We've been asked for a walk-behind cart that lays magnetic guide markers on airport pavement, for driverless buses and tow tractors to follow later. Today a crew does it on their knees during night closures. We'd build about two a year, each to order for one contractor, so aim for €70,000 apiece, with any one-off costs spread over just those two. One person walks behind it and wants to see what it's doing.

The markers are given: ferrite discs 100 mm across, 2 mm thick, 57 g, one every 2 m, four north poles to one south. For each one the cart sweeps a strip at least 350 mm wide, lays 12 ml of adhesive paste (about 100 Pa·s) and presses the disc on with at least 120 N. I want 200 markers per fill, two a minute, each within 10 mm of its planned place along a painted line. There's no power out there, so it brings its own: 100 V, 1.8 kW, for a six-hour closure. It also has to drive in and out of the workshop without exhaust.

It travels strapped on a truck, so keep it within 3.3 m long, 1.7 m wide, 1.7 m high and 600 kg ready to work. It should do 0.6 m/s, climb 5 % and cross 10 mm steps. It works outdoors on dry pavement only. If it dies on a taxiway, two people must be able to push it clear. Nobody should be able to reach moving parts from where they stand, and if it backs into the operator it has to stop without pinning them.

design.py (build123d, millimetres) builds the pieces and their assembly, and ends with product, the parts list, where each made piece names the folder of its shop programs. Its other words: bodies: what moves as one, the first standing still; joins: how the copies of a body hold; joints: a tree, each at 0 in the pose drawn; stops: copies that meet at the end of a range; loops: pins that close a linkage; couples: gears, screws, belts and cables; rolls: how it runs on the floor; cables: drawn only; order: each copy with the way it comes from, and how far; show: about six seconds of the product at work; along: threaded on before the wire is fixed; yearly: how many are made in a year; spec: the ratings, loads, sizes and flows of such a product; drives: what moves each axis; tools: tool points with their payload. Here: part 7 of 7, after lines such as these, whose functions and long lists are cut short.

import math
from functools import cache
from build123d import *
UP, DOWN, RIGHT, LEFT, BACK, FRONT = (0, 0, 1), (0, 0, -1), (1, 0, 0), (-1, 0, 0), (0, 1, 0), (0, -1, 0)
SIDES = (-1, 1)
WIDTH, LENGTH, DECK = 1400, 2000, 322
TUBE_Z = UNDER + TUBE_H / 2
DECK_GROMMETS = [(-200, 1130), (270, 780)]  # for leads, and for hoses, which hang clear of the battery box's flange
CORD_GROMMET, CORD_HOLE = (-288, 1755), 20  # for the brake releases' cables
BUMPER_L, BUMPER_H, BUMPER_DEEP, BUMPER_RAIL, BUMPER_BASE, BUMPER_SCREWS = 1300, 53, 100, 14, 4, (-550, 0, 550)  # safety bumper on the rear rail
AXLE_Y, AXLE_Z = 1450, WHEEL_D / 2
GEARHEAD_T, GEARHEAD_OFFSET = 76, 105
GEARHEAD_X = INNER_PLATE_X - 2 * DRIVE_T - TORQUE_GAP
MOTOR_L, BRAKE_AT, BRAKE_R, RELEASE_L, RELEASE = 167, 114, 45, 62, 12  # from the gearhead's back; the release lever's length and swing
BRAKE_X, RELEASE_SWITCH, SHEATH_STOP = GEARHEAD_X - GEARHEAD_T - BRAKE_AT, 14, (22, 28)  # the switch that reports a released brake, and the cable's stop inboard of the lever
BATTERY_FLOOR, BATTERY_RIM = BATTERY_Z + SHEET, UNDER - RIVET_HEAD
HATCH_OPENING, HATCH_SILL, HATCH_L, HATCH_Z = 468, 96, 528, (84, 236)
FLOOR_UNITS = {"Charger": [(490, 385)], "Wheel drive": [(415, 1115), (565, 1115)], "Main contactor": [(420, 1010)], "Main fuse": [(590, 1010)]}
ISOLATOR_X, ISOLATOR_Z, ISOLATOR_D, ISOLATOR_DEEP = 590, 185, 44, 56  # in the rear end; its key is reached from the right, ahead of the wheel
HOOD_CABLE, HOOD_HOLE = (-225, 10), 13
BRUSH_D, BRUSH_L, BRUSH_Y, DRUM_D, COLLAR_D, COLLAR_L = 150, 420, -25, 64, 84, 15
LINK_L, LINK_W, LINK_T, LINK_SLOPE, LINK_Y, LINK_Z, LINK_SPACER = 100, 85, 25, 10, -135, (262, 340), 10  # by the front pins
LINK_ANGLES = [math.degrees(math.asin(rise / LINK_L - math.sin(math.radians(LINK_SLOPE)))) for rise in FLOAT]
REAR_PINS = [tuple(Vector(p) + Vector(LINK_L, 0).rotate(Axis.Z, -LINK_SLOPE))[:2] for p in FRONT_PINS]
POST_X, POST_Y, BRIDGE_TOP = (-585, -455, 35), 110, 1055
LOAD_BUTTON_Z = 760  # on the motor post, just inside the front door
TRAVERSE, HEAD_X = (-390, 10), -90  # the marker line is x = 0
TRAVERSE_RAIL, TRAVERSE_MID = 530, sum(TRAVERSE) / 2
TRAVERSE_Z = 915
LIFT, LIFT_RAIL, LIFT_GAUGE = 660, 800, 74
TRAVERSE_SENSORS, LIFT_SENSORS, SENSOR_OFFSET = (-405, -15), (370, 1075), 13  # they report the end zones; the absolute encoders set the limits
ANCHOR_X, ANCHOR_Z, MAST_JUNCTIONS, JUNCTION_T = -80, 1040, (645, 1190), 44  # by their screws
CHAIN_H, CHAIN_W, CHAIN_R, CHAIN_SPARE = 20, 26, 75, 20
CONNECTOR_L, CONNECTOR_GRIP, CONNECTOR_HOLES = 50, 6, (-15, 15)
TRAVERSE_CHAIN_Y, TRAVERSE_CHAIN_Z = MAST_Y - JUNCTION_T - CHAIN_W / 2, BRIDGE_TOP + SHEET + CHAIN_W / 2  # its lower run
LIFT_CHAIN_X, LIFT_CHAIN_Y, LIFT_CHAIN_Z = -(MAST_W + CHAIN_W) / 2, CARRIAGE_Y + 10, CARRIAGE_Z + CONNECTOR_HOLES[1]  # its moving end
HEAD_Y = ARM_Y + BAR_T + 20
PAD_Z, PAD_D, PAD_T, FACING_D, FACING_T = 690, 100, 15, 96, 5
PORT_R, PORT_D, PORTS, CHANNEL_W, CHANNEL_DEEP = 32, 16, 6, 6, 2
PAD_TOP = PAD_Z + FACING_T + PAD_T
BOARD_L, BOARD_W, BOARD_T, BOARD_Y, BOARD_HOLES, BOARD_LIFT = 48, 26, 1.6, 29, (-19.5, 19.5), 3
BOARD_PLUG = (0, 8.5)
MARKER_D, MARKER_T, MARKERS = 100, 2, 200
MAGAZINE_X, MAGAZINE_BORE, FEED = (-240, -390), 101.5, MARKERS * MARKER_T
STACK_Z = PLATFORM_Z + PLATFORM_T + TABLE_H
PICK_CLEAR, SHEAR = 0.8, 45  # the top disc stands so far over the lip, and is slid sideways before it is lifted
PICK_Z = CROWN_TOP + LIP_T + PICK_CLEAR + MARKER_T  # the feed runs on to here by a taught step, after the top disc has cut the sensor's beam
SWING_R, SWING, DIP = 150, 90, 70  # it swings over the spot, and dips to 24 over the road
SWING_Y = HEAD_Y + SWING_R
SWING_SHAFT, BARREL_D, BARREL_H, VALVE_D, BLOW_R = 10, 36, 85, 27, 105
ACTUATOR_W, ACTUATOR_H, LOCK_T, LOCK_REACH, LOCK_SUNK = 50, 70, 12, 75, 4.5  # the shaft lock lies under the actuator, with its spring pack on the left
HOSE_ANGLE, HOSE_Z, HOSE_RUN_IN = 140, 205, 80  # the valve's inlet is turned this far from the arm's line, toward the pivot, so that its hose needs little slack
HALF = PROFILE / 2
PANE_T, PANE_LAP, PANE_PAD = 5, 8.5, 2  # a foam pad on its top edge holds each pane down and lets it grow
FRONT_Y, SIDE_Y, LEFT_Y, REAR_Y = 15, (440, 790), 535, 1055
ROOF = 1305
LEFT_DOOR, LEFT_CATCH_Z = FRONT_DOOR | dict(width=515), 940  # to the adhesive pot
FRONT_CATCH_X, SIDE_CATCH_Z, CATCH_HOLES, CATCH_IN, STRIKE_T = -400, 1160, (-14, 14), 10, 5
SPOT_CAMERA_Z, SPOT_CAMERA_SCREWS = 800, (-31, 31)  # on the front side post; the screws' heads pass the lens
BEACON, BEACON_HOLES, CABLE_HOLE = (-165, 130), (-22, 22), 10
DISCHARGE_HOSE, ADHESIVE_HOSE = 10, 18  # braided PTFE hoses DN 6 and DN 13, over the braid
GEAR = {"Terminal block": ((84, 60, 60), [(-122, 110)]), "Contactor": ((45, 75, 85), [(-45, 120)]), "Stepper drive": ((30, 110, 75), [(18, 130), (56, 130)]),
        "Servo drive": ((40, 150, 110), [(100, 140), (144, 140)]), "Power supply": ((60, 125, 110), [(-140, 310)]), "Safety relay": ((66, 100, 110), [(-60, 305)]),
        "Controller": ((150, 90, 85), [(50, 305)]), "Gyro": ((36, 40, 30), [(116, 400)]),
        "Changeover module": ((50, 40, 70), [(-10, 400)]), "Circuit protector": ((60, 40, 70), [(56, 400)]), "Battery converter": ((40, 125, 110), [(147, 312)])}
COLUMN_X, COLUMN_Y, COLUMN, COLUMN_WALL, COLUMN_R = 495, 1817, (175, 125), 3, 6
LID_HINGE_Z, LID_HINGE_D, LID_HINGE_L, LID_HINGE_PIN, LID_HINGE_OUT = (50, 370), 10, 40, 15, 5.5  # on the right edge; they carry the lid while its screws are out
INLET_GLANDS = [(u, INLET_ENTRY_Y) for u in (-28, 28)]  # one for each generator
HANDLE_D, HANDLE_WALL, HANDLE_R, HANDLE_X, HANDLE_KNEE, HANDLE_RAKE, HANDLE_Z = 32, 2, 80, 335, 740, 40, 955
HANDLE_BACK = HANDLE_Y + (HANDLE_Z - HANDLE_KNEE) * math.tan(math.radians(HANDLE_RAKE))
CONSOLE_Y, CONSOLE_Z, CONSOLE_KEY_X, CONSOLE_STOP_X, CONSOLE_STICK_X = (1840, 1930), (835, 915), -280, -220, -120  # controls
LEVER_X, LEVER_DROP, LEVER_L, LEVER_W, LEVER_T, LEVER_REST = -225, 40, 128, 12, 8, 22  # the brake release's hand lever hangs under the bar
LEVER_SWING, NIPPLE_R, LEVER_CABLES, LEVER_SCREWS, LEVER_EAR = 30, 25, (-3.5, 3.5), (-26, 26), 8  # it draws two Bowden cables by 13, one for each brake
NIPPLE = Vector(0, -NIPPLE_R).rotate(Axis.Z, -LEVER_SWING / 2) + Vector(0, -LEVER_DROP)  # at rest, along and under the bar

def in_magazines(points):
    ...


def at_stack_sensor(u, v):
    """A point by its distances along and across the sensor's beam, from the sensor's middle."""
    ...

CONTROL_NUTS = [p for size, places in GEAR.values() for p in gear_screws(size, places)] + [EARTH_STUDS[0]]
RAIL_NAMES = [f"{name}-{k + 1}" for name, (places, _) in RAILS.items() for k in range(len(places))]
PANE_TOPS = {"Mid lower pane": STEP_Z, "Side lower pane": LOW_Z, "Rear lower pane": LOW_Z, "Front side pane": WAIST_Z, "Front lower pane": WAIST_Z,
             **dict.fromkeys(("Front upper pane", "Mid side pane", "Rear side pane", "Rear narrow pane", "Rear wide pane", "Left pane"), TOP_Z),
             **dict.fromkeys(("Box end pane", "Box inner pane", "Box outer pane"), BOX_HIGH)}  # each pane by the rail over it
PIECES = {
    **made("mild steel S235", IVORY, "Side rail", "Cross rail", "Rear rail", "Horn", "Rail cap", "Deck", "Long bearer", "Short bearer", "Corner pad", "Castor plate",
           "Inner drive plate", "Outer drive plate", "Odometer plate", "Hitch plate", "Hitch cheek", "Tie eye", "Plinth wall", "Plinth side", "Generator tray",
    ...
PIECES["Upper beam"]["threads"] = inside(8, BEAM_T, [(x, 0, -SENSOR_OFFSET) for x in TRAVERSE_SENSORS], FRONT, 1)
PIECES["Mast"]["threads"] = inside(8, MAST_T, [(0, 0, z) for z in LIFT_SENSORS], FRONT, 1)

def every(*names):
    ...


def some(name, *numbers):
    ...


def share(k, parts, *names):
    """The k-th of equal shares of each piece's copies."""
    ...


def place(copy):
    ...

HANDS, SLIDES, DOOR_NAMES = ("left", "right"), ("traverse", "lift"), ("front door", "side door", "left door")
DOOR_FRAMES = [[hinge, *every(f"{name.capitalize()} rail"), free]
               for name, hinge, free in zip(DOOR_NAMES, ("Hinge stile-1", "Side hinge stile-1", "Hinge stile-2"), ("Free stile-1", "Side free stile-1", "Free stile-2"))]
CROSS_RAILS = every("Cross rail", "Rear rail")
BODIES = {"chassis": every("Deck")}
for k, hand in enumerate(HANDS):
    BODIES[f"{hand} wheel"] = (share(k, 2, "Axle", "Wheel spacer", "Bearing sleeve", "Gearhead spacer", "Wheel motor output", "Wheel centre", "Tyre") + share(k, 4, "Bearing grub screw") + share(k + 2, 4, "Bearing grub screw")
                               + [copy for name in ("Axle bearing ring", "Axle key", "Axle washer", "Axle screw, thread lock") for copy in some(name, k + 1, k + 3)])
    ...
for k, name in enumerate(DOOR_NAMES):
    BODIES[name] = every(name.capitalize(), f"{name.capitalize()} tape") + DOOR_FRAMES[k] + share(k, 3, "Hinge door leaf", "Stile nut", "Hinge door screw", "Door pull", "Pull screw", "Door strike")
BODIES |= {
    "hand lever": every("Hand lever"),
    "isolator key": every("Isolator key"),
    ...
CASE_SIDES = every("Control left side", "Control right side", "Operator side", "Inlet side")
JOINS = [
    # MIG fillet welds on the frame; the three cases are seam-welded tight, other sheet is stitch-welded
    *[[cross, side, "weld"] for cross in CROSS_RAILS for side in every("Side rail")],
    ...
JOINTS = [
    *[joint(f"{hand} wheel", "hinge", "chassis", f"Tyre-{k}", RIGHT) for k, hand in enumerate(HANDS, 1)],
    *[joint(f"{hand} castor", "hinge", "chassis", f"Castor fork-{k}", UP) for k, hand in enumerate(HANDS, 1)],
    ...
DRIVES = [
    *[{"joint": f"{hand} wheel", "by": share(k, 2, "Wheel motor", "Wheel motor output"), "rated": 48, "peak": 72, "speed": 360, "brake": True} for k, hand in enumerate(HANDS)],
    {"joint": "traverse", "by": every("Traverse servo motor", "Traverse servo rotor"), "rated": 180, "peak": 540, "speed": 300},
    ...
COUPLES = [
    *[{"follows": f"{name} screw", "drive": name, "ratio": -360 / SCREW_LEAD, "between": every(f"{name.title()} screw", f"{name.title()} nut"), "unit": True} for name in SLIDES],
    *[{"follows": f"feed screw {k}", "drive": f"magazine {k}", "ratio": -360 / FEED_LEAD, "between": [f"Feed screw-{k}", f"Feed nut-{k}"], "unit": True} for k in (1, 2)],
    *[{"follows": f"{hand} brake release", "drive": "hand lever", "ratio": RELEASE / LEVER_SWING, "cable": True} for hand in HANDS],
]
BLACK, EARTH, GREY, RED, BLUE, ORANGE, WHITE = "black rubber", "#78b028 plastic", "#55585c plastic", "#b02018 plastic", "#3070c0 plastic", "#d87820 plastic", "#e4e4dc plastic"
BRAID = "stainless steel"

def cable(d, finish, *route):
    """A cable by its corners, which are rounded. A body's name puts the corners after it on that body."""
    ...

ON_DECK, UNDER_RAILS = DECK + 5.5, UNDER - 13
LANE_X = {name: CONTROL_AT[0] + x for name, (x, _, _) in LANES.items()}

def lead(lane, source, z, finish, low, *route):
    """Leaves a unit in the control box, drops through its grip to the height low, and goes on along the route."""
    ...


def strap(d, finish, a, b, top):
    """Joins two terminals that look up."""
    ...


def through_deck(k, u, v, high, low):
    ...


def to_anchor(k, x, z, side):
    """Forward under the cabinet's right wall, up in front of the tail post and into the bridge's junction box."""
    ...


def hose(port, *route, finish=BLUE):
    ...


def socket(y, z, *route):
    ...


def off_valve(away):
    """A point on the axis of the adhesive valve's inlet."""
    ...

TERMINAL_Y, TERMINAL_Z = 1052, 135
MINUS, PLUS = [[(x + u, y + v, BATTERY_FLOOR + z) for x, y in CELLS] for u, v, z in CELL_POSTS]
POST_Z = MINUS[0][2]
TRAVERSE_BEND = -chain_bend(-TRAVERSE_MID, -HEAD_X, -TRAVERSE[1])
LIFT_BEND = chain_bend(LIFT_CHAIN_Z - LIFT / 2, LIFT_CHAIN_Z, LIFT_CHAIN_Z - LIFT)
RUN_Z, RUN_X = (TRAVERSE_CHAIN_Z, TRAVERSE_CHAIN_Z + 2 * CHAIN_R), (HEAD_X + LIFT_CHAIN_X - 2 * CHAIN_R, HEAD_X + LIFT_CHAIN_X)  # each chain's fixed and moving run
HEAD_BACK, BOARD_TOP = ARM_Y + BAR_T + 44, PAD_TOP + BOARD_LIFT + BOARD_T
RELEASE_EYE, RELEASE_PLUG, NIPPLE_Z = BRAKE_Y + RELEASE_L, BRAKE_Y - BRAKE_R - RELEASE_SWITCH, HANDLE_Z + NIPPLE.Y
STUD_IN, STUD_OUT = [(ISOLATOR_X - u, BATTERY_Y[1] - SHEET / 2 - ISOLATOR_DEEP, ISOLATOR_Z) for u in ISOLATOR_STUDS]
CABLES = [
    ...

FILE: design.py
    lead("panel", "Controller", 1130, GREY, ON_DECK, (LANE_X["panel"], 1734, 341), (362, 1734, 366), (362, COLUMN_Y + 3.5, 379.5), (490, COLUMN_Y + 3.5, 379.5), (490, COLUMN_Y + 3.5, 1335), (490, 1850, 1335)),
    *[cable(4, GREY, (x, 1840, 1195), (x, 1826, 1195), (end, 1826, 1320), (end, 1850, 1320)) for x, end in ((465, 460), (515, 510), (565, 550))],
    lead("console", "Safety relay", 1120, GREY, ON_DECK, (LANE_X["console"], 1746, 353), (310, 1746, 367), (310, 1812, 380), (310, 1812, HANDLE_KNEE), (310, 1885, 816), (CONSOLE_STOP_X, 1885, 826), (CONSOLE_STOP_X, 1885, 870)),
    lead("joystick", "Controller", 1130, GREY, ON_DECK, (LANE_X["joystick"], 1734, 353), (301, 1734, 378), (301, 1812, 391), (301, 1812, HANDLE_KNEE), (301, 1885, 828), (CONSOLE_STICK_X, 1885, 838), (CONSOLE_STICK_X, 1885, 870)),
    lead("enable", "Safety relay", 1120, GREY, ON_DECK, (LANE_X["enable"], 1722, 365), (292, 1722, 390), (292, 1812, 402), (292, 1812, HANDLE_KNEE), (292, 1885, 840),
         (CONSOLE_STICK_X + 40, 1885, 846), (CONSOLE_STICK_X + 40, 1885, 880), (CONSOLE_STICK_X + 9.5, 1885, 880)),
    lead("key", "Battery converter", 1110, GREY, ON_DECK, (LANE_X["key"], 1640, ON_DECK), (LANE_X["key"], 1722, 387), (-312, 1722, 387), (-312, 1806, 400), (-312, 1806, HANDLE_KNEE), (-306, 1885, 828),
         (CONSOLE_KEY_X, 1885, 845), (CONSOLE_KEY_X, 1885, 870)),
    # the brake releases' Bowden cables run down the handle's left leg, and come to their levers from the middle
    *[cable(5, BLACK, "hand lever", (LEVER_X + NIPPLE.X - LEVER_W / 2, HANDLE_BACK - v, NIPPLE_Z), "chassis", (-304 + v, HANDLE_BACK - v, NIPPLE_Z), (-304 + v, 1822, 720), (-304 + v, 1822, 470),
            (CORD_GROMMET[0] + v, CORD_GROMMET[1], 365), (CORD_GROMMET[0] + v, CORD_GROMMET[1], 200 + 3 * v), (s * 70, 1700 + 3 * v, AXLE_Z),
            (s * 70, RELEASE_EYE, AXLE_Z), f"{hand} brake release", (s * (BRAKE_X - 5), RELEASE_EYE, AXLE_Z)) for s, v, hand in zip(SIDES, LEVER_CABLES, HANDS)],
    # traction; the long leads run along the box's inner wall, and leave the batteries' way to the hatch free
    cable(8, RED, PLUS[0], (602, *PLUS[0][1:]), (602, *MINUS[1][1:]), MINUS[1]), cable(8, RED, PLUS[1], (STUD_IN[0], *PLUS[1][1:]), STUD_IN),
    cable(8, RED, STUD_OUT, (STUD_OUT[0], 1120, ISOLATOR_Z), (602, 1075, 160), (602, 1002, 160), (602, 1002, 120)),
    strap(8, RED, (565, 1002, 120), (440, 997, 160), 198), strap(8, RED, (420, 997, 160), (412, TERMINAL_Y, TERMINAL_Z), 198),
    cable(8, BLACK, MINUS[0], (602, *MINUS[0][1:]), (602, 490, POST_Z), (346, 490, POST_Z), (346, 1000, POST_Z), (372, TERMINAL_Y, POST_Z), (372, TERMINAL_Y, TERMINAL_Z)),
    strap(8, RED, (426, 1048, TERMINAL_Z), (545, 1048, TERMINAL_Z), 185), strap(8, BLACK, (385, 1048, TERMINAL_Z), (560, 1048, TERMINAL_Z), 222),
    strap(4, GREY, (452, TERMINAL_Y, TERMINAL_Z), (525, TERMINAL_Y, TERMINAL_Z), 160), strap(3, BLUE, (405, 1046, TERMINAL_Z), (409, 1002, 160), 178),
    cable(5, BLACK, (560, 342, 145), (560, 342, 170), (618, 440, 170), (618, MINUS[0][1], 170), (590, MINUS[0][1], POST_Z - 6), (*MINUS[0][:2], POST_Z - 6)),
    cable(5, RED, (420, 342, 145), (420, 342, 212), (346, 480, 212), (346, 1002, 212), (583, 1002, 212), (583, 1002, 120)),
    lead("battery", "Battery converter", 1110, RED, 600, (70, 1165, 540), *through_deck(0, 13, -2, 360, 290), (617, 1105, 290), (617, 1105, 225), (617, 1004, 225), (617, 1004, 120)),
    lead("stop", "Safety relay", 1135, GREY, 455, *through_deck(0, 0, 14, 385, 252), (365, 1075, 252), (385, 1036, 232), (398, 994, 190), (398, 994, 160)),
    lead("brakes", "Safety relay", 1150, GREY, 600, (LANE_X["brakes"] + 4, 1165, 560), *through_deck(0, 0, -14, 450, 280), (-215, 1116, 235), (-215, 1130, 190), (-BRAKE_X, 1400, AXLE_Z), (-BRAKE_X, RELEASE_PLUG, AXLE_Z)),
    cable(4, GREY, (10 - BRAKE_X, RELEASE_PLUG + 5, AXLE_Z), (BRAKE_X - 10, RELEASE_PLUG + 5, AXLE_Z)),
    lead("bumper", "Safety relay", 1135, GREY, 440, (-225, 1150, 390), *through_deck(0, -14, 0, 355, 280), (-230, 1260, UNDER_RAILS), (-230, LENGTH + 30, UNDER_RAILS), (-230, LENGTH + 30, TUBE_Z - BUMPER_H / 2)),
    lead("wheels", "Controller", 1115, GREY, 480, *through_deck(0, 6, -6, 380, 303), (-160, 1085, 303), (440, 1058, 303), (440, 1058, TERMINAL_Z)),
    *[cable(9, ORANGE, (x, 1058, TERMINAL_Z), (x, 1058, z), (s * 30, 1170, z), (s * 30, 1250, 222), (s * 30, 1555, 222), (s * 30, 1555, AXLE_Z), (s * (GEARHEAD_X - GEARHEAD_T - MOTOR_L), 1555, AXLE_Z)) for s, x, z in ((-1, 399, 274), (1, 585, 260))],
    lead("odometer", "Controller", 1115, GREY, 465, *through_deck(0, 6, 6, 372, 310)[:1], (-194, 1136, 312), (-190, 1200, 270), (-190, 1260, UNDER_RAILS), (-190, 1690, UNDER_RAILS), (508, 1690, UNDER_RAILS),
         "odometer arm", (508, 1850, 48), (485.8, 1850, 48)),
    lead("sweeper", "Terminal block", 935, BLACK, 490, *through_deck(0, -6, -6, 400, UNDER_RAILS), (-150, 900, UNDER_RAILS), (-150, 15, UNDER_RAILS), (-150, 15, 305),
         "sweeper", (*HOOD_CABLE, 260), (*HOOD_CABLE, 135), (HOOD_CABLE[0], BRUSH_Y + 7, 82)),
    # magazines and slides
    *[lead(f"feed {k + 1}", "Stepper drive", 940, BLACK, ON_DECK, (LANE_X[f"feed {k + 1}"], y, ON_DECK), (x, y - 20, 344), (x, 470, 344), (x, 470, 705), (x, 400.2, 705)) for k, (x, y) in enumerate(zip(MAGAZINE_X, (615, 645)))],
    lead("traverse", "Servo drive", 990, ORANGE, ON_DECK, (LANE_X["traverse"], 700, ON_DECK), (LANE_X["traverse"], 575, 358), (-565, 575, 358), (-565, 260, 344), (-589, 160, 344), (-589, 160, TRAVERSE_Z - 8)),
    lead("lift", "Servo drive", 990, ORANGE, ON_DECK, (LANE_X["lift"], 720, ON_DECK), *to_anchor(0, 58, 348, (92, 329))),
    lead("head", "Controller", 1115, GREY, ON_DECK, (LANE_X["head"], 720, ON_DECK), *to_anchor(1, 44, 348, (80, 329))),
    *[cable(3, GREY, (x, 99.8, 997), (x, 80, 997), (end, 80, 997), (end, 80, 1025)) for x, end in zip(TRAVERSE_SENSORS, (-105, -60))],
    cable(16, BLACK, (ANCHOR_X - 36, 90, RUN_Z[0]), (TRAVERSE_MID + CONNECTOR_L / 2, 98, RUN_Z[0])),
    cable(CHAIN_H, BLACK, (TRAVERSE_MID - CONNECTOR_L / 2, TRAVERSE_CHAIN_Y, RUN_Z[0]), (TRAVERSE_BEND, TRAVERSE_CHAIN_Y, RUN_Z[0]),
          "mast", (TRAVERSE_BEND, TRAVERSE_CHAIN_Y, RUN_Z[1]), (HEAD_X - CONNECTOR_L / 2, TRAVERSE_CHAIN_Y, RUN_Z[1])),  # traverse chain
    cable(7, ORANGE, "mast", (-62, 135, MAST_JUNCTIONS[1] + 45), (-62, 135, 1270), (-42, 258, 1274), (HEAD_X, 258, 1274), (HEAD_X, 224, 1274)),
    cable(3, GREY, "mast", (HEAD_X, 140.5, LIFT_SENSORS[1]), (HEAD_X, 120, LIFT_SENSORS[1]), (HEAD_X, 120, MAST_JUNCTIONS[1] - 15)),
    cable(3, GREY, "mast", (HEAD_X, 140.5, LIFT_SENSORS[0]), (HEAD_X, 120, LIFT_SENSORS[0]), (-156, 120, LIFT_SENSORS[0]), (-156, 165, 400), (-156, 165, 610), (-156, 140, 642), (-126, 140, 642)),
    cable(12, GREY, "mast", (-126, 135, MAST_JUNCTIONS[1] + 7), (-172, 135, MAST_JUNCTIONS[1] + 7), (-172, 170, 1105), (-172, 170, 730), (-172, 135, 672), (-126, 135, 672)),
    cable(16, BLACK, "mast", (-112, 135, 630), (-112, 135, 575), (-230, 135, 575), (RUN_X[0], LIFT_CHAIN_Y, 575), (RUN_X[0], LIFT_CHAIN_Y, LIFT_CHAIN_Z - (LIFT + CONNECTOR_L) / 2)),
    cable(CHAIN_H, BLACK, "mast", (RUN_X[0], LIFT_CHAIN_Y, LIFT_CHAIN_Z - (LIFT - CONNECTOR_L) / 2), (RUN_X[0], LIFT_CHAIN_Y, LIFT_BEND),
          "head", (RUN_X[1], LIFT_CHAIN_Y, LIFT_BEND), (RUN_X[1], LIFT_CHAIN_Y, LIFT_CHAIN_Z + CONNECTOR_L / 2)),  # lift chain
    cable(14, BLACK, "head", (RUN_X[1], LIFT_CHAIN_Y, LIFT_CHAIN_Z - CONNECTOR_L / 2), (RUN_X[1], LIFT_CHAIN_Y, 950), (RUN_X[1], 295, 950), (RUN_X[1], 295, 1040), (HEAD_X - 16, 295, 1040)),
    # head
    cable(6, BLUE, "head", (HEAD_X + 3, 290, 995), (HEAD_X + 3, 290, 943)), cable(3, GREY, "head", (HEAD_X - 5, 298, 995), (HEAD_X - 5, 298, 943)),
    *[cable(6, BLUE, "head", (HEAD_X + u, HEAD_BACK, z), (HEAD_X + u, y, z), (HEAD_X, y, port), (HEAD_X, 324, port)) for u, y, z, port in ((8, 346, 1008, 858), (-8, 358, 1025, 778))],
    cable(6, BLUE, "head", (HEAD_X + 14, HEAD_BACK, 1042), (HEAD_X + 14, 368, 1042), (HEAD_X + 17, 368, 774), (HEAD_X + 17, 324, 774)),
    cable(3, GREY, "head", (-74, 306, 1008), (-52, 306, 1008), (-52, 306, 870)),
    cable(4, WHITE, "head", (-99, 295, 930), (-150, 295, 930), (-175, 275, 830), "pad", (-150, HEAD_Y - PORT_R, 755), (HEAD_X, HEAD_Y - PORT_R, 755), (HEAD_X, HEAD_Y - PORT_R, PAD_TOP + 15)),
    cable(4, GREY, "head", (-74, 300, 1035), (-42, 300, 1035), (-42, 325, 900), (-42, 378, 885), (-42, 378, 812), "pad", (-45, 330, 745), (HEAD_X + BOARD_PLUG[0], HEAD_Y + BOARD_Y + BOARD_PLUG[1], 745),
          (HEAD_X + BOARD_PLUG[0], HEAD_Y + BOARD_Y + BOARD_PLUG[1], BOARD_TOP)),
    # sensors in and on the cabinet
    lead("camera", "Controller", 1130, GREY, ON_DECK, (LANE_X["camera"], 900, ON_DECK), (LANE_X["camera"], 900, 500), (54, 900, 500), (54, 520, 500), (54, 520, SPOT_CAMERA_Z), (54, SIDE_Y[0] + HALF, SPOT_CAMERA_Z)),
    lead("sensors", "Controller", 1115, GREY, ON_DECK, (LANE_X["sensors"], 790, ON_DECK), (LANE_X["sensors"], 790, 470), (51, 800, 560), (51, 800, 1153)),
    socket(783, 1233, (20, 783, 1233), (20, 750, 1262), (65, 700, 1296), (65, 105, 1296), (BEACON[0], BEACON[1], 1285), (*BEACON, ROOF + PANE_T)),
    socket(797, 1233, (12, 797, 1233), (12, 750, 1272), (60, 690, 1290), (60, 120, 1290), (62, 120, 1412), (72, -80, 1397), (72, -690, 1394), (45, -715, 1345), (45, -752, 1345)),
    *[socket(y, z, (x, y, z), (x, y, 1140), (38, y, 1112), (38, y, 575), (-90, 610 + v, 575), (end, 490 + v, 680), *[(*in_magazines([at_stack_sensor(u, 0)])[k], 680) for u in (40, 10)])
      for k, (x, y, z, v, end) in enumerate(((20, 783, 1167, 0, -153), (20, 797, 1167, 20, -303)))],
    socket(783, 1189, (10, 783, 1189), (10, 783, 1140), (44, 779, 1100), (44, 779, 420), (20, 600, 408), (-45, 500, 408), (-45, 388, 408), (-45, 388, 300), (-45, 430, 300), (-25, 430, 300)),
    lead("doors", "Safety relay", 1135, GREY, 345, (-110, 1090, 345), (-110, 1030, 345), (-110, 1030, 590), (-697, 1030, 590), (-697, 1030, LEFT_CATCH_Z - 25)),
    cable(5, GREY, (-692, 1030, LEFT_CATCH_Z + 25), (-692, 1030, 1268), (-678, 990, 1268), (-678, 50, 1268), (-640, 14, 1265), (FRONT_CATCH_X - 25, 14, 1265)),
    cable(5, GREY, (FRONT_CATCH_X, 28, 1265), (FRONT_CATCH_X, 50, 1265), (50, 50, 1265), (78, 40, 1225), (78, 40, SIDE_CATCH_Z + 25)),
    cable(4, GREY, (FRONT_CATCH_X - 22, 16, 1255), (FRONT_CATCH_X - 22, 16, 1215), (POST_X[1], 55, 1120), (POST_X[1], 55, LOAD_BUTTON_Z + 45)),
    lead("valves", "Controller", 1115, GREY, 365, (LANE_X["valves"], 1105, 365), (120, 1105, 365), (120, 866, 385), (500, 866, 385)),
    lead("dump", "Safety relay", 1150, GREY, 377, (LANE_X["dump"], 1093, 377), (110, 1093, 377), (110, 876, 397), (430, 876, 397), (430, 876, 645), (447, 668, 648), (447, 668, 628)),
    # air and adhesive
    cable(DISCHARGE_HOSE, BRAID, (168, 725, 542), (168, 775, 542), (250, 880, 670), (250, 960, 670), (250, 960, 631)),
    cable(8, BLUE, (250, 1060, 631), (250, 1060, 685), (335, 1000, 685), (335, 790, 610), (335, 770, 425), (394, 770, 425), (394, 668, 580), (421, 668, 580)),
    cable(8, BLUE, (589, 668, 580), (615, 668, 580), (612, 815, 355), (565, 815, 355)),
    hose(4, 58, *to_anchor(2, 58, 372, (92, 341))), hose(5, 50, *to_anchor(3, 50, 385, (80, 341))), hose(6, 38, *to_anchor(4, 38, 372, (86, 352))),
    hose(7, 28, *to_anchor(5, 28, 385, (94, 358))),
    *[hose(k, x, (x, 700, z), (end, 500, 455), (end, SWING_Y, 455), (end, SWING_Y, DECK + BARREL_H + 12)) for k, x, z, end in ((8, -20, 377, 8), (9, -32, 394, -8))],
    cable(6, BLUE, (465, 841, 350), (440, 841, 350), (405, 841, 404), (-100, 841, 404), (-100, 841, 715), (-245, 780, 715), (-245, 780, 672)),
    cable(4, BLUE, (465, 793, 350), (440, 793, 350), (405, 793, 410), (345, 793, 410), (310, 750, 410), (DECK_GROMMETS[1][0] - 13, 750, 410), *through_deck(1, -13, -6, 370, 300), (190, 700, 290), (15 - LOCK_REACH, 640, UNDER_RAILS),
          (15 - LOCK_REACH, 480, UNDER_RAILS), (15 - LOCK_REACH, SWING_Y + 22, DECK - ACTUATOR_H + 2)),
    *[hose(k, 340, *through_deck(1, u, v, z, 288), (x, 640, UNDER_RAILS), (x, 420, UNDER_RAILS), (x, y - 15, 308), (90, y, 308), (66, y, 282), (37, y, 282))
      for k, u, v, z, x, y in ((0, 4, -11, 377, 226, 430), (1, -5, -11, 394, 212, 450))],
    *[hose(k, 340, *through_deck(1, u, v, z, 276), (x, 640, UNDER_RAILS), (x, y + 10, UNDER_RAILS), (SWING_Y - y, y, 296), "nozzle", (end, SWING_Y, high), (end, SWING_Y, top))
      for k, u, v, z, x, y, end, high, top in ((2, 12, 5, 377, 254, 245, SWING_R, 298, 276), (3, 8, -3, 394, 240, 270, BLOW_R, 290, 258))],
    # the adhesive's hose is tied to the side post, and hangs free from the deck's grommet in one bow, which the swing draws nearly straight
    cable(ADHESIVE_HOSE, BRAID, (-300, 725, 672), (-300, 725, 730), (-130, 742, 730), (-130, 742, 440), (190, 742, 440), *through_deck(1, -6, 6, 440, 215), (145, 720, 92), (70, 610, 115),
          "nozzle", off_valve(HOSE_RUN_IN), off_valve(0)),
]


# ---------------------------------------------------------------- order of assembly
def put(copies, way=None, travel=2000):
    return [{"put": copies, **({"from": way, "travel": travel} if way else {})}]


def each(copies, way, travel=2000):
    return [step for copy in copies for step in put([copy], way, travel)]


def drive_in(copies, travel=100):
    """Screws, nuts and the like come in along their own axes."""
    ways = {}
    for copy in copies:
        ways.setdefault(tuple(round(v, 4) + 0 for v in place(copy).z_dir), []).append(copy)
    return [step for way, names in ways.items() for step in put(names, way, travel)]


def lower_in(copies, aside=(0, 70, 0)):
    """Comes down from above, and then sideways into its place."""
    return [{"put": copies, "path": [aside, (0, 0, 2000)]}]


def group(name, steps, way=UP, aside=None):
    return [{"group": name, "steps": steps}, *(lower_in([f"@{name}"], aside) if aside else put([f"@{name}"], way))]


def rail_in(copy, extra=()):
    """A rail slides down its posts' slots with both joint screws started."""
    k = RAIL_NAMES.index(copy)
    return group(copy.lower(), put([copy]) + list(extra) + drive_in(some("Joint screw, thread lock", 2 * k + 1, 2 * k + 2)))


def panes_in(*names):
    """Panes slide down their posts' slots, and then their pads follow from above."""
    return put(every(*names), UP) + put([f"Pane pad-{every(*PANE_TOPS).index(copy) + 1}" for copy in every(*names)], UP)


def screw_drive(k, housing):
    """One ball screw with its nut, housing, supports and motor."""
    name, way = SLIDES[k].title(), (RIGHT, DOWN)[k]
    back = tuple(-v for v in way)
    return group(f"{SLIDES[k]} drive", put(every(f"{name} screw", f"{name} nut")) + put(every(housing), (RIGHT, UP)[k]) + drive_in(share(k, 2, "Nut screw"))
                 + put(some("Buffer", k + 1), back) + put(some("Buffer", k + 3), way) + put(share(k, 2, "Screw support", "Support outer rings", "Support inner rings"), back)
                 + each(share(k, 2, "Lock nut", "Coupling"), back) + put(every(f"{name} servo motor", f"{name} servo rotor"), back) + drive_in(share(k, 2, "Servo screw"))
                 + put(share(k, 2, "Tail support", "Tail outer ring", "Tail inner ring"), way) + put(share(k, 2, "Tail circlip"), way), aside=(0, 70, 0)) + drive_in(share(k, 2, "Support screw", "Tail screw"))


def wheel_drive(k):
    """The end screws draw the stack tight before the bearings' grub screws are set."""
    out, inward = (LEFT, RIGHT)[k], (RIGHT, LEFT)[k]
    inner, outer = share(k, 4, "Axle bearing housing", "Axle bearing ring"), share(k + 2, 4, "Axle bearing housing", "Axle bearing ring")
    return (put(inner, DOWN) + [{"put": share(k, 4, "Bearing bolt"), "path": [(50 * out[0], 0, 0), (0, 0, -400)]}] + each(share(k, 2, "Axle", "Bearing sleeve"), out)
            + put(outer, out) + drive_in(share(k + 2, 4, "Bearing bolt")) + put(share(k, 2, "Wheel spacer"), out)
            + put(share(k, 2, "Gearhead spacer"), inward, 150) + put(some("Axle key", k + 1, k + 3), BACK, 30)
            + [{"group": f"{HANDS[k]} gear motor", "steps": put(share(k, 2, "Torque arm")) + put(share(k, 2, "Torque bush"), out) + put(share(k, 2, "Wheel motor", "Wheel motor output", "Brake lever"), inward)
                + drive_in(share(k, 2, "Gearhead bolt"))}, {"put": [f"@{HANDS[k]} gear motor"], "path": [[100 * inward[0], 0, 0], [0, 0, -400]]}] + drive_in(share(k, 2, "Torque screw, thread lock"))
            + put(share(k, 2, "Wheel centre", "Tyre"), out, 400) + drive_in(some("Axle washer", k + 1, k + 3)) + drive_in(some("Axle screw, thread lock", k + 1, k + 3))
            + drive_in(share(k, 4, "Bearing grub screw") + share(k + 2, 4, "Bearing grub screw"), 30))


def door_in(k):
    """The frame is welded and anodised before its pane is stuck on."""
    (out, inward), name, frame = ((FRONT, BACK), (RIGHT, LEFT), (LEFT, RIGHT))[k], DOOR_NAMES[k].capitalize(), DOOR_FRAMES[k]
    steps = put(frame[:1]) + each(frame[1:], out) + drive_in(share(k, 3, "Stile nut")) + each(every(f"{name} tape", name), inward)
    steps += [s for h in (2 * k, 2 * k + 1) for s in put(share(h, 6, "Hinge frame leaf", "Hinge door leaf"), out)] + drive_in(share(k, 3, "Hinge door screw"))
    steps += put(share(k, 3, "Door pull"), out) + put(share(k, 3, "Door strike"), inward) + drive_in(share(k, 3, "Pull screw"))
    return group(DOOR_NAMES[k], steps, out) + drive_in(share(k, 3, "Hinge frame screw"))


def sides_in(way, *numbers):
    """The sides of a case get their clinch nuts before they are welded in."""
    return [step for k in numbers for step in group(CASE_SIDES[k].lower(), put([CASE_SIDES[k]]) + drive_in(share(k, len(CASE_SIDES), "Lid nut") + share(k, 2, "Louvre nut")), way)]


def earthed(k):
    """A lid gets its earth stud."""
    return drive_in([f"Earth nut-{k}", f"Earth lug-{k + 2}"]) + drive_in([f"Earth screw-{k + 2}"])


def connected(k):
    """An energy chain's connector, with the clinch nuts that a fixed one needs."""
    return drive_in(share(k, 2, "Connector nut")) + drive_in(share(k, 4, "Chain connector")) + drive_in(share(k, 4, "Connector screw"))


def link_in(k):
    """A link gets its bushes, pins and spacers, and goes between the hangers."""
    return group(f"link {k + 1}", put(share(k, 2, "Sweeper link")) + drive_in(share(k, 2, "Link bush")) + put([f"Hanger pin-{k + 1}", f"Hitch pin-{k + 1}"], RIGHT) + drive_in(share(k, 2, "Link spacer")), FRONT)


def generator_in(k):
    """Its shoes are bolted on at the bench."""
    parts = share(k, 2, "Generator shell", "Generator outlet cover", "Generator silencer cover", "Generator base", "Fuel cap", "Starter grip")
    return group(f"{HANDS[k]} generator", put(parts) + put(share(k, 2, "Generator shoe"), DOWN) + drive_in(share(k, 2, "Generator nut"))) + drive_in(share(k, 2, "Shoe screw, thread lock"))


ORDER = [
    # weld the chassis, then paint it
    *put(["Side rail-1"]), *put(CROSS_RAILS, UP), *put(["Side rail-2"], RIGHT), *put(every("Horn"), FRONT), *drive_in(every("Rail cap")),
    *put(every("Castor plate", "Inner drive plate", "Outer drive plate", "Odometer plate", "Tie eye"), DOWN), *put(every("Hitch cheek"), FRONT),
    *put(every("Long bearer", "Short bearer"), UP), *group("deck", put(every("Deck")) + drive_in(every("Deck nut") + ["Earth nut-3"])),
    *put(every("Plinth wall", "Corner pad"), UP), *put(every("Plinth side"), UP),
    *[s for k, hand in enumerate(HANDS) for s in group(f"{hand} tray", put(share(k, 2, "Generator tray")) + drive_in(share(k, 2, "Tray nut")))],
    *drive_in(every("Rivet nut", "Eye bolt")), *put(every("Grommet", "Cord grommet") + ["Earth lug-5"], UP), *drive_in(["Earth screw-5"]),
    *put(every("Bumper rail", "Bumper"), BACK), *drive_in(every("Bumper screw, thread lock"), 200),
    # running gear
    *wheel_drive(0), *wheel_drive(1), *[s for k in (0, 1) for s in put(share(k, 2, "Castor top", "Castor fork", "Castor wheel"), DOWN)], *drive_in(every("Castor bolt, thread lock")),
    *put(every("Odometer base", "Odometer arm", "Odometer wheel"), DOWN), *drive_in(every("Odometer screw")),
    # the applicator is built on a bench
    *group("applicator", [
        *put(every("Module base")), *put(every("Outer post", "Motor post", "Tail post"), UP), *drive_in(every("Post bolt")[:6]),
        *put(every("Lower beam", "Upper beam"), BACK), *drive_in(every("Beam bolt")),
        *put(every("Traverse rail"), BACK), *drive_in(every("Traverse rail screw")), *each(some("Traverse block", 1, 3, 2, 4), RIGHT),
        *put(every("Dowel")[:3], DOWN), *put(every("Dowel")[3:], BACK), *screw_drive(0, "Nut housing"),
        *lower_in(every("Mast")), *drive_in(every("Mast screw", "Housing screw")),
        *lower_in(every("Lift rail")), *drive_in(every("Lift rail screw")), *each(every("Lift block"), UP), *screw_drive(1, "Lift carriage"), *drive_in(every("Carriage screw")),
        *drive_in(every("End sensor")), *drive_in(every("Sensor nut")), *put(every("Junction box", "Load button"), FRONT), *drive_in(some("Earth lug", 6, 7)), *drive_in(every("Bond screw")),
        *put(every("Head arm"), BACK), *drive_in(every("Arm screw")), *put(every("Head junction box", "Ejector"), BACK), *drive_in(every("Junction screw", "Ejector screw")),
        *group("trough", put(every("Chain trough")) + connected(0)), *drive_in(every("Trough screw")), *connected(2), *connected(3),
        *group("chain guide", put(every("Chain guide")) + connected(1)), *drive_in(every("Guide screw, thread lock")),
        *group("press", [*put(every("Vacuum pad")), *put(every("Pad facing"), DOWN), *put(every("Pad fitting", "Board spacer"), UP), *put(every("Polarity board"), UP),
                         *drive_in(every("Board screw")), *put(every("Swivel socket", "Swivel ball"), UP), *put(every("Press cylinder", "Press rod"), UP)], BACK),
        *drive_in(every("Cylinder screw")),
        *put(every("Pillar"), UP), *drive_in(every("Post bolt")[6:]),
        *group("magazines", [*put(every("Magazine crown")), *put(every("Guide rod"), DOWN), *drive_in(every("Rod top screw")),
                             *[s for k in (0, 1) for s in put(share(k, 2, "Feed stepper motor", "Feed screw"), UP)], *drive_in(every("Stepper screw")),
                             *[s for k in (0, 1) for s in group(f"platform {k + 1}", put(share(k, 2, "Platform")) + drive_in(share(k, 2, "Guide bush")), DOWN)],
                             *put(every("Feed nut"), DOWN), *drive_in(every("Feed nut screw")),
                             *group("magazine foot", put(every("Magazine foot")) + put(every("Feed bush"), UP), DOWN), *drive_in(every("Rod foot screw")),
                             *put(every("Stack sensor"), UP), *drive_in(every("Stack sensor screw"))]),
        *drive_in(every("Crown bolt")), *put(every("Separator lip"), UP), *drive_in(every("Lip screw, thread lock")), *put(every("Marker stack"), UP),
        *put(every("Swing actuator", "Dip piston", "Swing shaft"), DOWN), *drive_in(every("Actuator screw")), *put(every("Shaft lock"), DOWN), *drive_in(every("Shaft lock screw"))]),
    {"put": every("Base screw")[:4], "path": [(0, 0, 230), (0, -400, 0)]}, *drive_in(every("Base screw")[4:], 2000),
    # air and adhesive
    *put(every("Adhesive pot", "Air receiver", "Valve terminal", "Compressor"), UP),
    *group("service unit", put(every("Service stand")) + put(every("Air service unit"), FRONT) + drive_in(every("Service unit screw, thread lock"))),

    *drive_in(every("Pot screw, thread lock", "Receiver screw, thread lock", "Valve screw", "Compressor screw", "Stand screw, thread lock")),
    # cabinet and side box: rails and panes slide down their posts' slots, and each joint screw is tightened before a neighbour covers its key hole
    *group("right wall", [*put(["Side post-1"]), *rail_in("Front side rail-1", each(some("Skirt nut", 4, 3), FRONT)), *put(every("Corner post"), UP),
                          *rail_in("Mid side rail-1"), *put(["Side post-2"], UP), *rail_in("Rear side rail-1"), *put(every("Rear post"), UP),
                          *group("mid lower pane", put(every("Mid lower pane")) + put(["Pane pad-1"], UP), DOWN),
                          *group("side lower pane", put(every("Side lower pane")) + put(["Pane pad-2"], UP), DOWN), *panes_in("Front side pane"), *rail_in("Front side rail-2")], aside=(15, 0, 0)),
    *put(every("Front post", "Back post") + ["Door post-3"], UP), *drive_in(every("Post foot screw, thread lock")[:5], 400), {"put": ["Post foot screw, thread lock-12"], "path": [(0, 0, -60), (-200, 0, 0)]},
    *rail_in("Bay rail-1", each(some("Skirt nut", 2, 1), LEFT)), *panes_in("Front lower pane"), *rail_in("Bay rail-2"), *panes_in("Front upper pane"), *rail_in("Bay rail-3"),
    *group("door frame", [*put(["Door post-1"]), *rail_in("Door rail-1"), *put(["Door post-2"], UP),
                          *rail_in("Door rail-2", each(some("Switch nut", 2, 1), RIGHT) + put(["Door switch-1"], DOWN) + drive_in(some("Switch screw", 1, 2)))], aside=(0, -20, 0)),
    {"put": ["Post foot screw, thread lock-10"], "path": [(0, 0, -60), (-200, 0, 0)]}, {"put": ["Post foot screw, thread lock-11"], "path": [(0, 0, -60), (-40, 35, 0), (0, 0, 2000)]},
    *rail_in("Left rail-1", put(every("Left post"), UP) + drive_in(["Post head screw-5"])), *panes_in("Rear lower pane"), *rail_in("Bay rail-4"), *rail_in("Rear sill-1"),
    *panes_in("Mid side pane", "Rear side pane", "Rear narrow pane", "Rear wide pane", "Left pane"),
    *each(every("Hinge nut", "Duct nut", "Control box nut") + some("Switch nut", 4, 3, 6, 5), UP),
    *put(some("Door switch", 2, 3), UP), *drive_in(some("Switch screw", 3, 4, 5, 6)),
    *put(every("Wiring duct", "Sensor distributor", "Spot camera"), UP), *drive_in(every("Duct screw", "Distributor screw", "Spot camera screw")),
    *rail_in("Right top rail-1", each(every("Boom nut"), BACK)), *rail_in("Rear top rail-1"), *rail_in("Left rail-2"), *drive_in(some("Post head screw", 1, 2, 3, 4)),
    *group("side box", [*put(["Box post-1"]), *rail_in("Box end rail-1"), *put(["Box post-3"], UP), *rail_in("Box side rail-1"), *rail_in("Box side rail-2"), *put(some("Box post", 2, 4), UP), *rail_in("Box end rail-2"),
                        *panes_in("Box end pane", "Box inner pane", "Box outer pane"), *[s for copy in share(1, 2, "Box end rail", "Box side rail") for s in rail_in(copy)]]),
    *drive_in(every("Post foot screw, thread lock")[5:9], 400),
    *group("roof", put(every("Roof")) + put(every("Beacon base", "Beacon lens"), UP) + drive_in(every("Beacon screw"))), *put(every("Box lid"), UP), *drive_in(every("Roof bush")), *drive_in(every("Roof screw")),
    *each(every("Front skirt", "Side skirt"), UP), *drive_in(every("Skirt bush")), *drive_in(every("Skirt screw")),
    *door_in(0), *door_in(1), *door_in(2), *put(every("Boom post"), UP), *drive_in(every("Boom post screw")), *put(every("Boom"), FRONT),
    *group("camera", put(every("Camera clamp")) + put(every("Line camera"), DOWN) + put(every("Camera visor"), UP) + drive_in(every("Camera screw")), FRONT), *drive_in(every("Boom grub screw, thread lock", "Boom cap")),
    # under the deck
    *group("nozzle arm", put(every("Nozzle arm")) + put(every("Adhesive valve", "Blow nozzle"), UP) + drive_in(every("Nozzle clamp screw")), DOWN),
    *group("battery box", [*put(every("Battery box")), *put(every("Battery end", "Battery rear end", "Battery stop"), UP), *drive_in(every("Box nut"), 30), *put(every(*FLOOR_UNITS), UP),
                           *drive_in(every("Floor screw, thread lock")), *put(every("Isolator", "Isolator key"), BACK), *drive_in(every("Isolator screw, thread lock")),
                           *put(every("Drip bracket"), LEFT), *drive_in(every("Drip screw, thread lock")), *put(every("Drip cup"), UP)], DOWN),
    *drive_in(every("Battery box washer")), *drive_in(every("Battery box bolt, thread lock")),
    *[{"put": [copy], "path": [(0, 0, HATCH_SILL - BATTERY_FLOOR + 1), (400, 0, 0)]} for copy in every("Battery")], {"put": every("Battery strap"), "in_place": "threaded"},
    {"put": every("Battery hatch"), "path": [(5, 0, 0), (0, 0, -20), (400, 0, 0)]}, *drive_in(every("Hatch screw")),
    # the sweeper rolls in from the front, and out again for a new brush
    *group("sweeper", [*put(every("Sweeper hood")), *put(["Sweeper side-1"], LEFT), *put(["Sweeper side-2"], RIGHT), *put(every("Hanger foot"), UP), *put(every("Sweeper hanger"), UP),
                       *put(every("Latch bar"), FRONT), *drive_in(every("Hood grommet")),
                       *group("brush", put(every("Brush motor", "Brush drum")) + put(every("Brush"), RIGHT) + drive_in(every("Brush grub screw, thread lock")), DOWN),
                       *put(every("Brush shim"), DOWN), *drive_in(every("Brush screw, thread lock", "Roller")), *drive_in(every("Roller screw, thread lock")), *drive_in(every("Roller nut")),
                       *group("bin", put(every("Dirt bin")) + put(["Bin end-1"], LEFT) + put(["Bin end-2"], RIGHT) + put(every("Bin lip"), UP), DOWN), *drive_in(every("Bin screw")),
                       *link_in(0), *link_in(1), *drive_in(some("Pin screw, thread lock", 1, 2, 3, 4))], FRONT),
    *put(["Hitch pin-3"], FRONT), *drive_in(some("Pin screw, thread lock", 5, 6)),
    *group("hitch plate", put(every("Hitch plate")) + put(every("Latch body", "Latch plunger"), FRONT) + drive_in(every("Latch nut")), FRONT),
    *[{"put": every("Hitch shim")[k::2], "path": [(0, 30, 0), (800 * s, 0, 0)]} for k, s in enumerate(SIDES)], *drive_in(every("Hitch bolt", "Hitch screw, thread lock")),
    # power and controls
    *generator_in(0), *generator_in(1),
    *group("control box", [*put(every("Control shell")), *drive_in(every("Gear nut")[:len(CONTROL_NUTS)] + every("Entry nut")), *sides_in(BACK, 0, 1),
                           *put(every(*GEAR) + ["Earth lug-1"], BACK), *drive_in(every("Gear screw")[:-2] + ["Earth screw-1"], 400), *put(every("Cable entry"), DOWN), *drive_in(every("Entry screw", "Louvre")),
                           *drive_in(every("Louvre screw"))], aside=(0, 20, 0)),
    *drive_in(every("Control box screw")), *group("control lid", put(every("Control lid")) + put(every("Control seal"), FRONT) + earthed(1), BACK),
    *group("handle", [*put(every("Handle")), *put(every("Handle foot"), DOWN), *group("console", put(every("Console")) + drive_in(every("Console end")), FRONT),
                      *put(share(1, 2, "Emergency stop button", "Emergency stop head"), UP), *put(every("Joystick"), UP), *put(every("Key switch", "Switch key"), UP), *drive_in(some("Button nut", 5, 6, 7)),
                      *put(every("Lever bracket", "Hand lever"), DOWN), *put(every("Lever cap"), UP), *drive_in(every("Lever screw"))]),
    *drive_in(every("Handle screw, thread lock")),
    *group("column", [*put(every("Column foot")), *put(every("Column"), UP), *put(every("Column head"), UP), *put(every("Operator shell"), UP), *sides_in(BACK, 2, 3), *put(every("Lid hinge pin"), RIGHT),
                      *group("inlet box", [*put(every("Inlet shell")), *drive_in(every("Gear nut")[len(CONTROL_NUTS):]), *sides_in(RIGHT, 4, 5)], RIGHT), *drive_in(every("Column grommet")),
                      *drive_in(every("Mains gland")), *[{"put": [copy], "path": [(0, 0, 30), (0, u / 2, 0), (300, 0, 0)]} for copy, (u, _) in zip(every("Gland nut"), INLET_GLANDS)],
                      *put(["Leakage breaker-1", "Earth lug-2"], RIGHT), *drive_in(every("Gear screw")[-2:] + ["Earth screw-2"])]),
    *drive_in(every("Column screw, thread lock")),
    *group("inlet lid", put(every("Inlet lid")) + put(every("Inlet seal"), LEFT) + earthed(2) + drive_in(every("Breaker window")) + drive_in(every("Window screw")), RIGHT),
    {"group": "operator lid", "steps": [*put(every("Operator lid")), *put(every("Lid hinge socket"), RIGHT), *put(every("Operator seal"), FRONT), *put(every("Touch panel", "Push button"), BACK),
                                        *put(share(0, 2, "Emergency stop button", "Emergency stop head"), BACK), *drive_in(every("Touch panel screw") + some("Button nut", 1, 2, 3, 4))]},
    {"put": ["@operator lid"], "path": [(0, 0, LID_HINGE_PIN + 2), (0, 400, 0)]},
    *drive_in(every("Lid screw")),
]

product = {
    "name": "Magnetic marker applicator cart for airport pavement",
    "yearly": 2,
    "pieces": PIECES,
    "bodies": BODIES,
    "joins": JOINS,
    "joints": JOINTS,
    "drives": DRIVES,
    "couples": COUPLES,
    "loops": [{"between": ["upper link", "sweeper"], "at": [0, *[round(v, 3) for v in REAR_PINS[1]]], "axis": RIGHT}],
    "stops": [{"joint": "float", "at": round(angle + LINK_SLOPE, 2), "between": pair} for angle, pair in zip(LINK_ANGLES, (["Sweeper link-2", "Hitch pin-3"], ["Hanger foot-1", "Hitch cheek-1"]))],
    "rolls": {"along": FRONT, "wheels": [*[[f"{hand} wheel", f"Tyre-{k}"] for k, hand in enumerate(HANDS, 1)],
                                         *[[f"{hand} castor wheel", f"Castor wheel-{k}"] for k, hand in enumerate(HANDS, 1)],
                                         *[[f"{hand} roller", f"Roller-{k}"] for k, hand in enumerate(HANDS, 1)], ["odometer wheel", "Odometer wheel-1"]]},
    "tools": [{"on": "Pad facing-1", "at": [HEAD_X, HEAD_Y, PAD_Z], "payload_kg": 0.06}],
    "cables": CABLES,
    "order": ORDER,
    "show": [{"move": {"roll": 400, "brush": -1800, "traverse": MAGAZINE_X[0] - HEAD_X, "magazine 1": PICK_Z - STACK_Z - FEED}, "seconds": 1.2},
             {"move": {"lift": PICK_Z - PAD_Z, "swing": SWING}, "seconds": 1},
             {"move": {"traverse": MAGAZINE_X[0] + SHEAR - HEAD_X, "dip": DIP}, "seconds": 0.4},
             {"move": {"lift": 0}, "seconds": 1},
             {"move": {"dip": 0}, "seconds": 0.4},
             {"move": {"traverse": -HEAD_X, "swing": 0}, "seconds": 1},
             {"move": {"lift": -LIFT}, "seconds": 1.7},
             {"move": {"press": PAD_Z - LIFT - MARKER_T}, "seconds": 0.4},
             {"move": {"press": 0, "lift": 0}, "seconds": 1.7},
             {"move": {"roll": 900, "brush": -3960, "traverse": MAGAZINE_X[1] - HEAD_X, "magazine 2": PICK_Z - STACK_Z - FEED}, "seconds": 1.4}],
    "spec": {"grams": 460000, "volts": 100, "watts": 1800, "use": "vehicle, outdoor",
             "flows": [{"of": "air", "bar": 0.6, "in": [HEAD_X + PORT_R, HEAD_Y, PAD_Z + 2], "out": [HEAD_X, HEAD_Y - PORT_R, PAD_TOP + 12], "bore": 2}]},
}
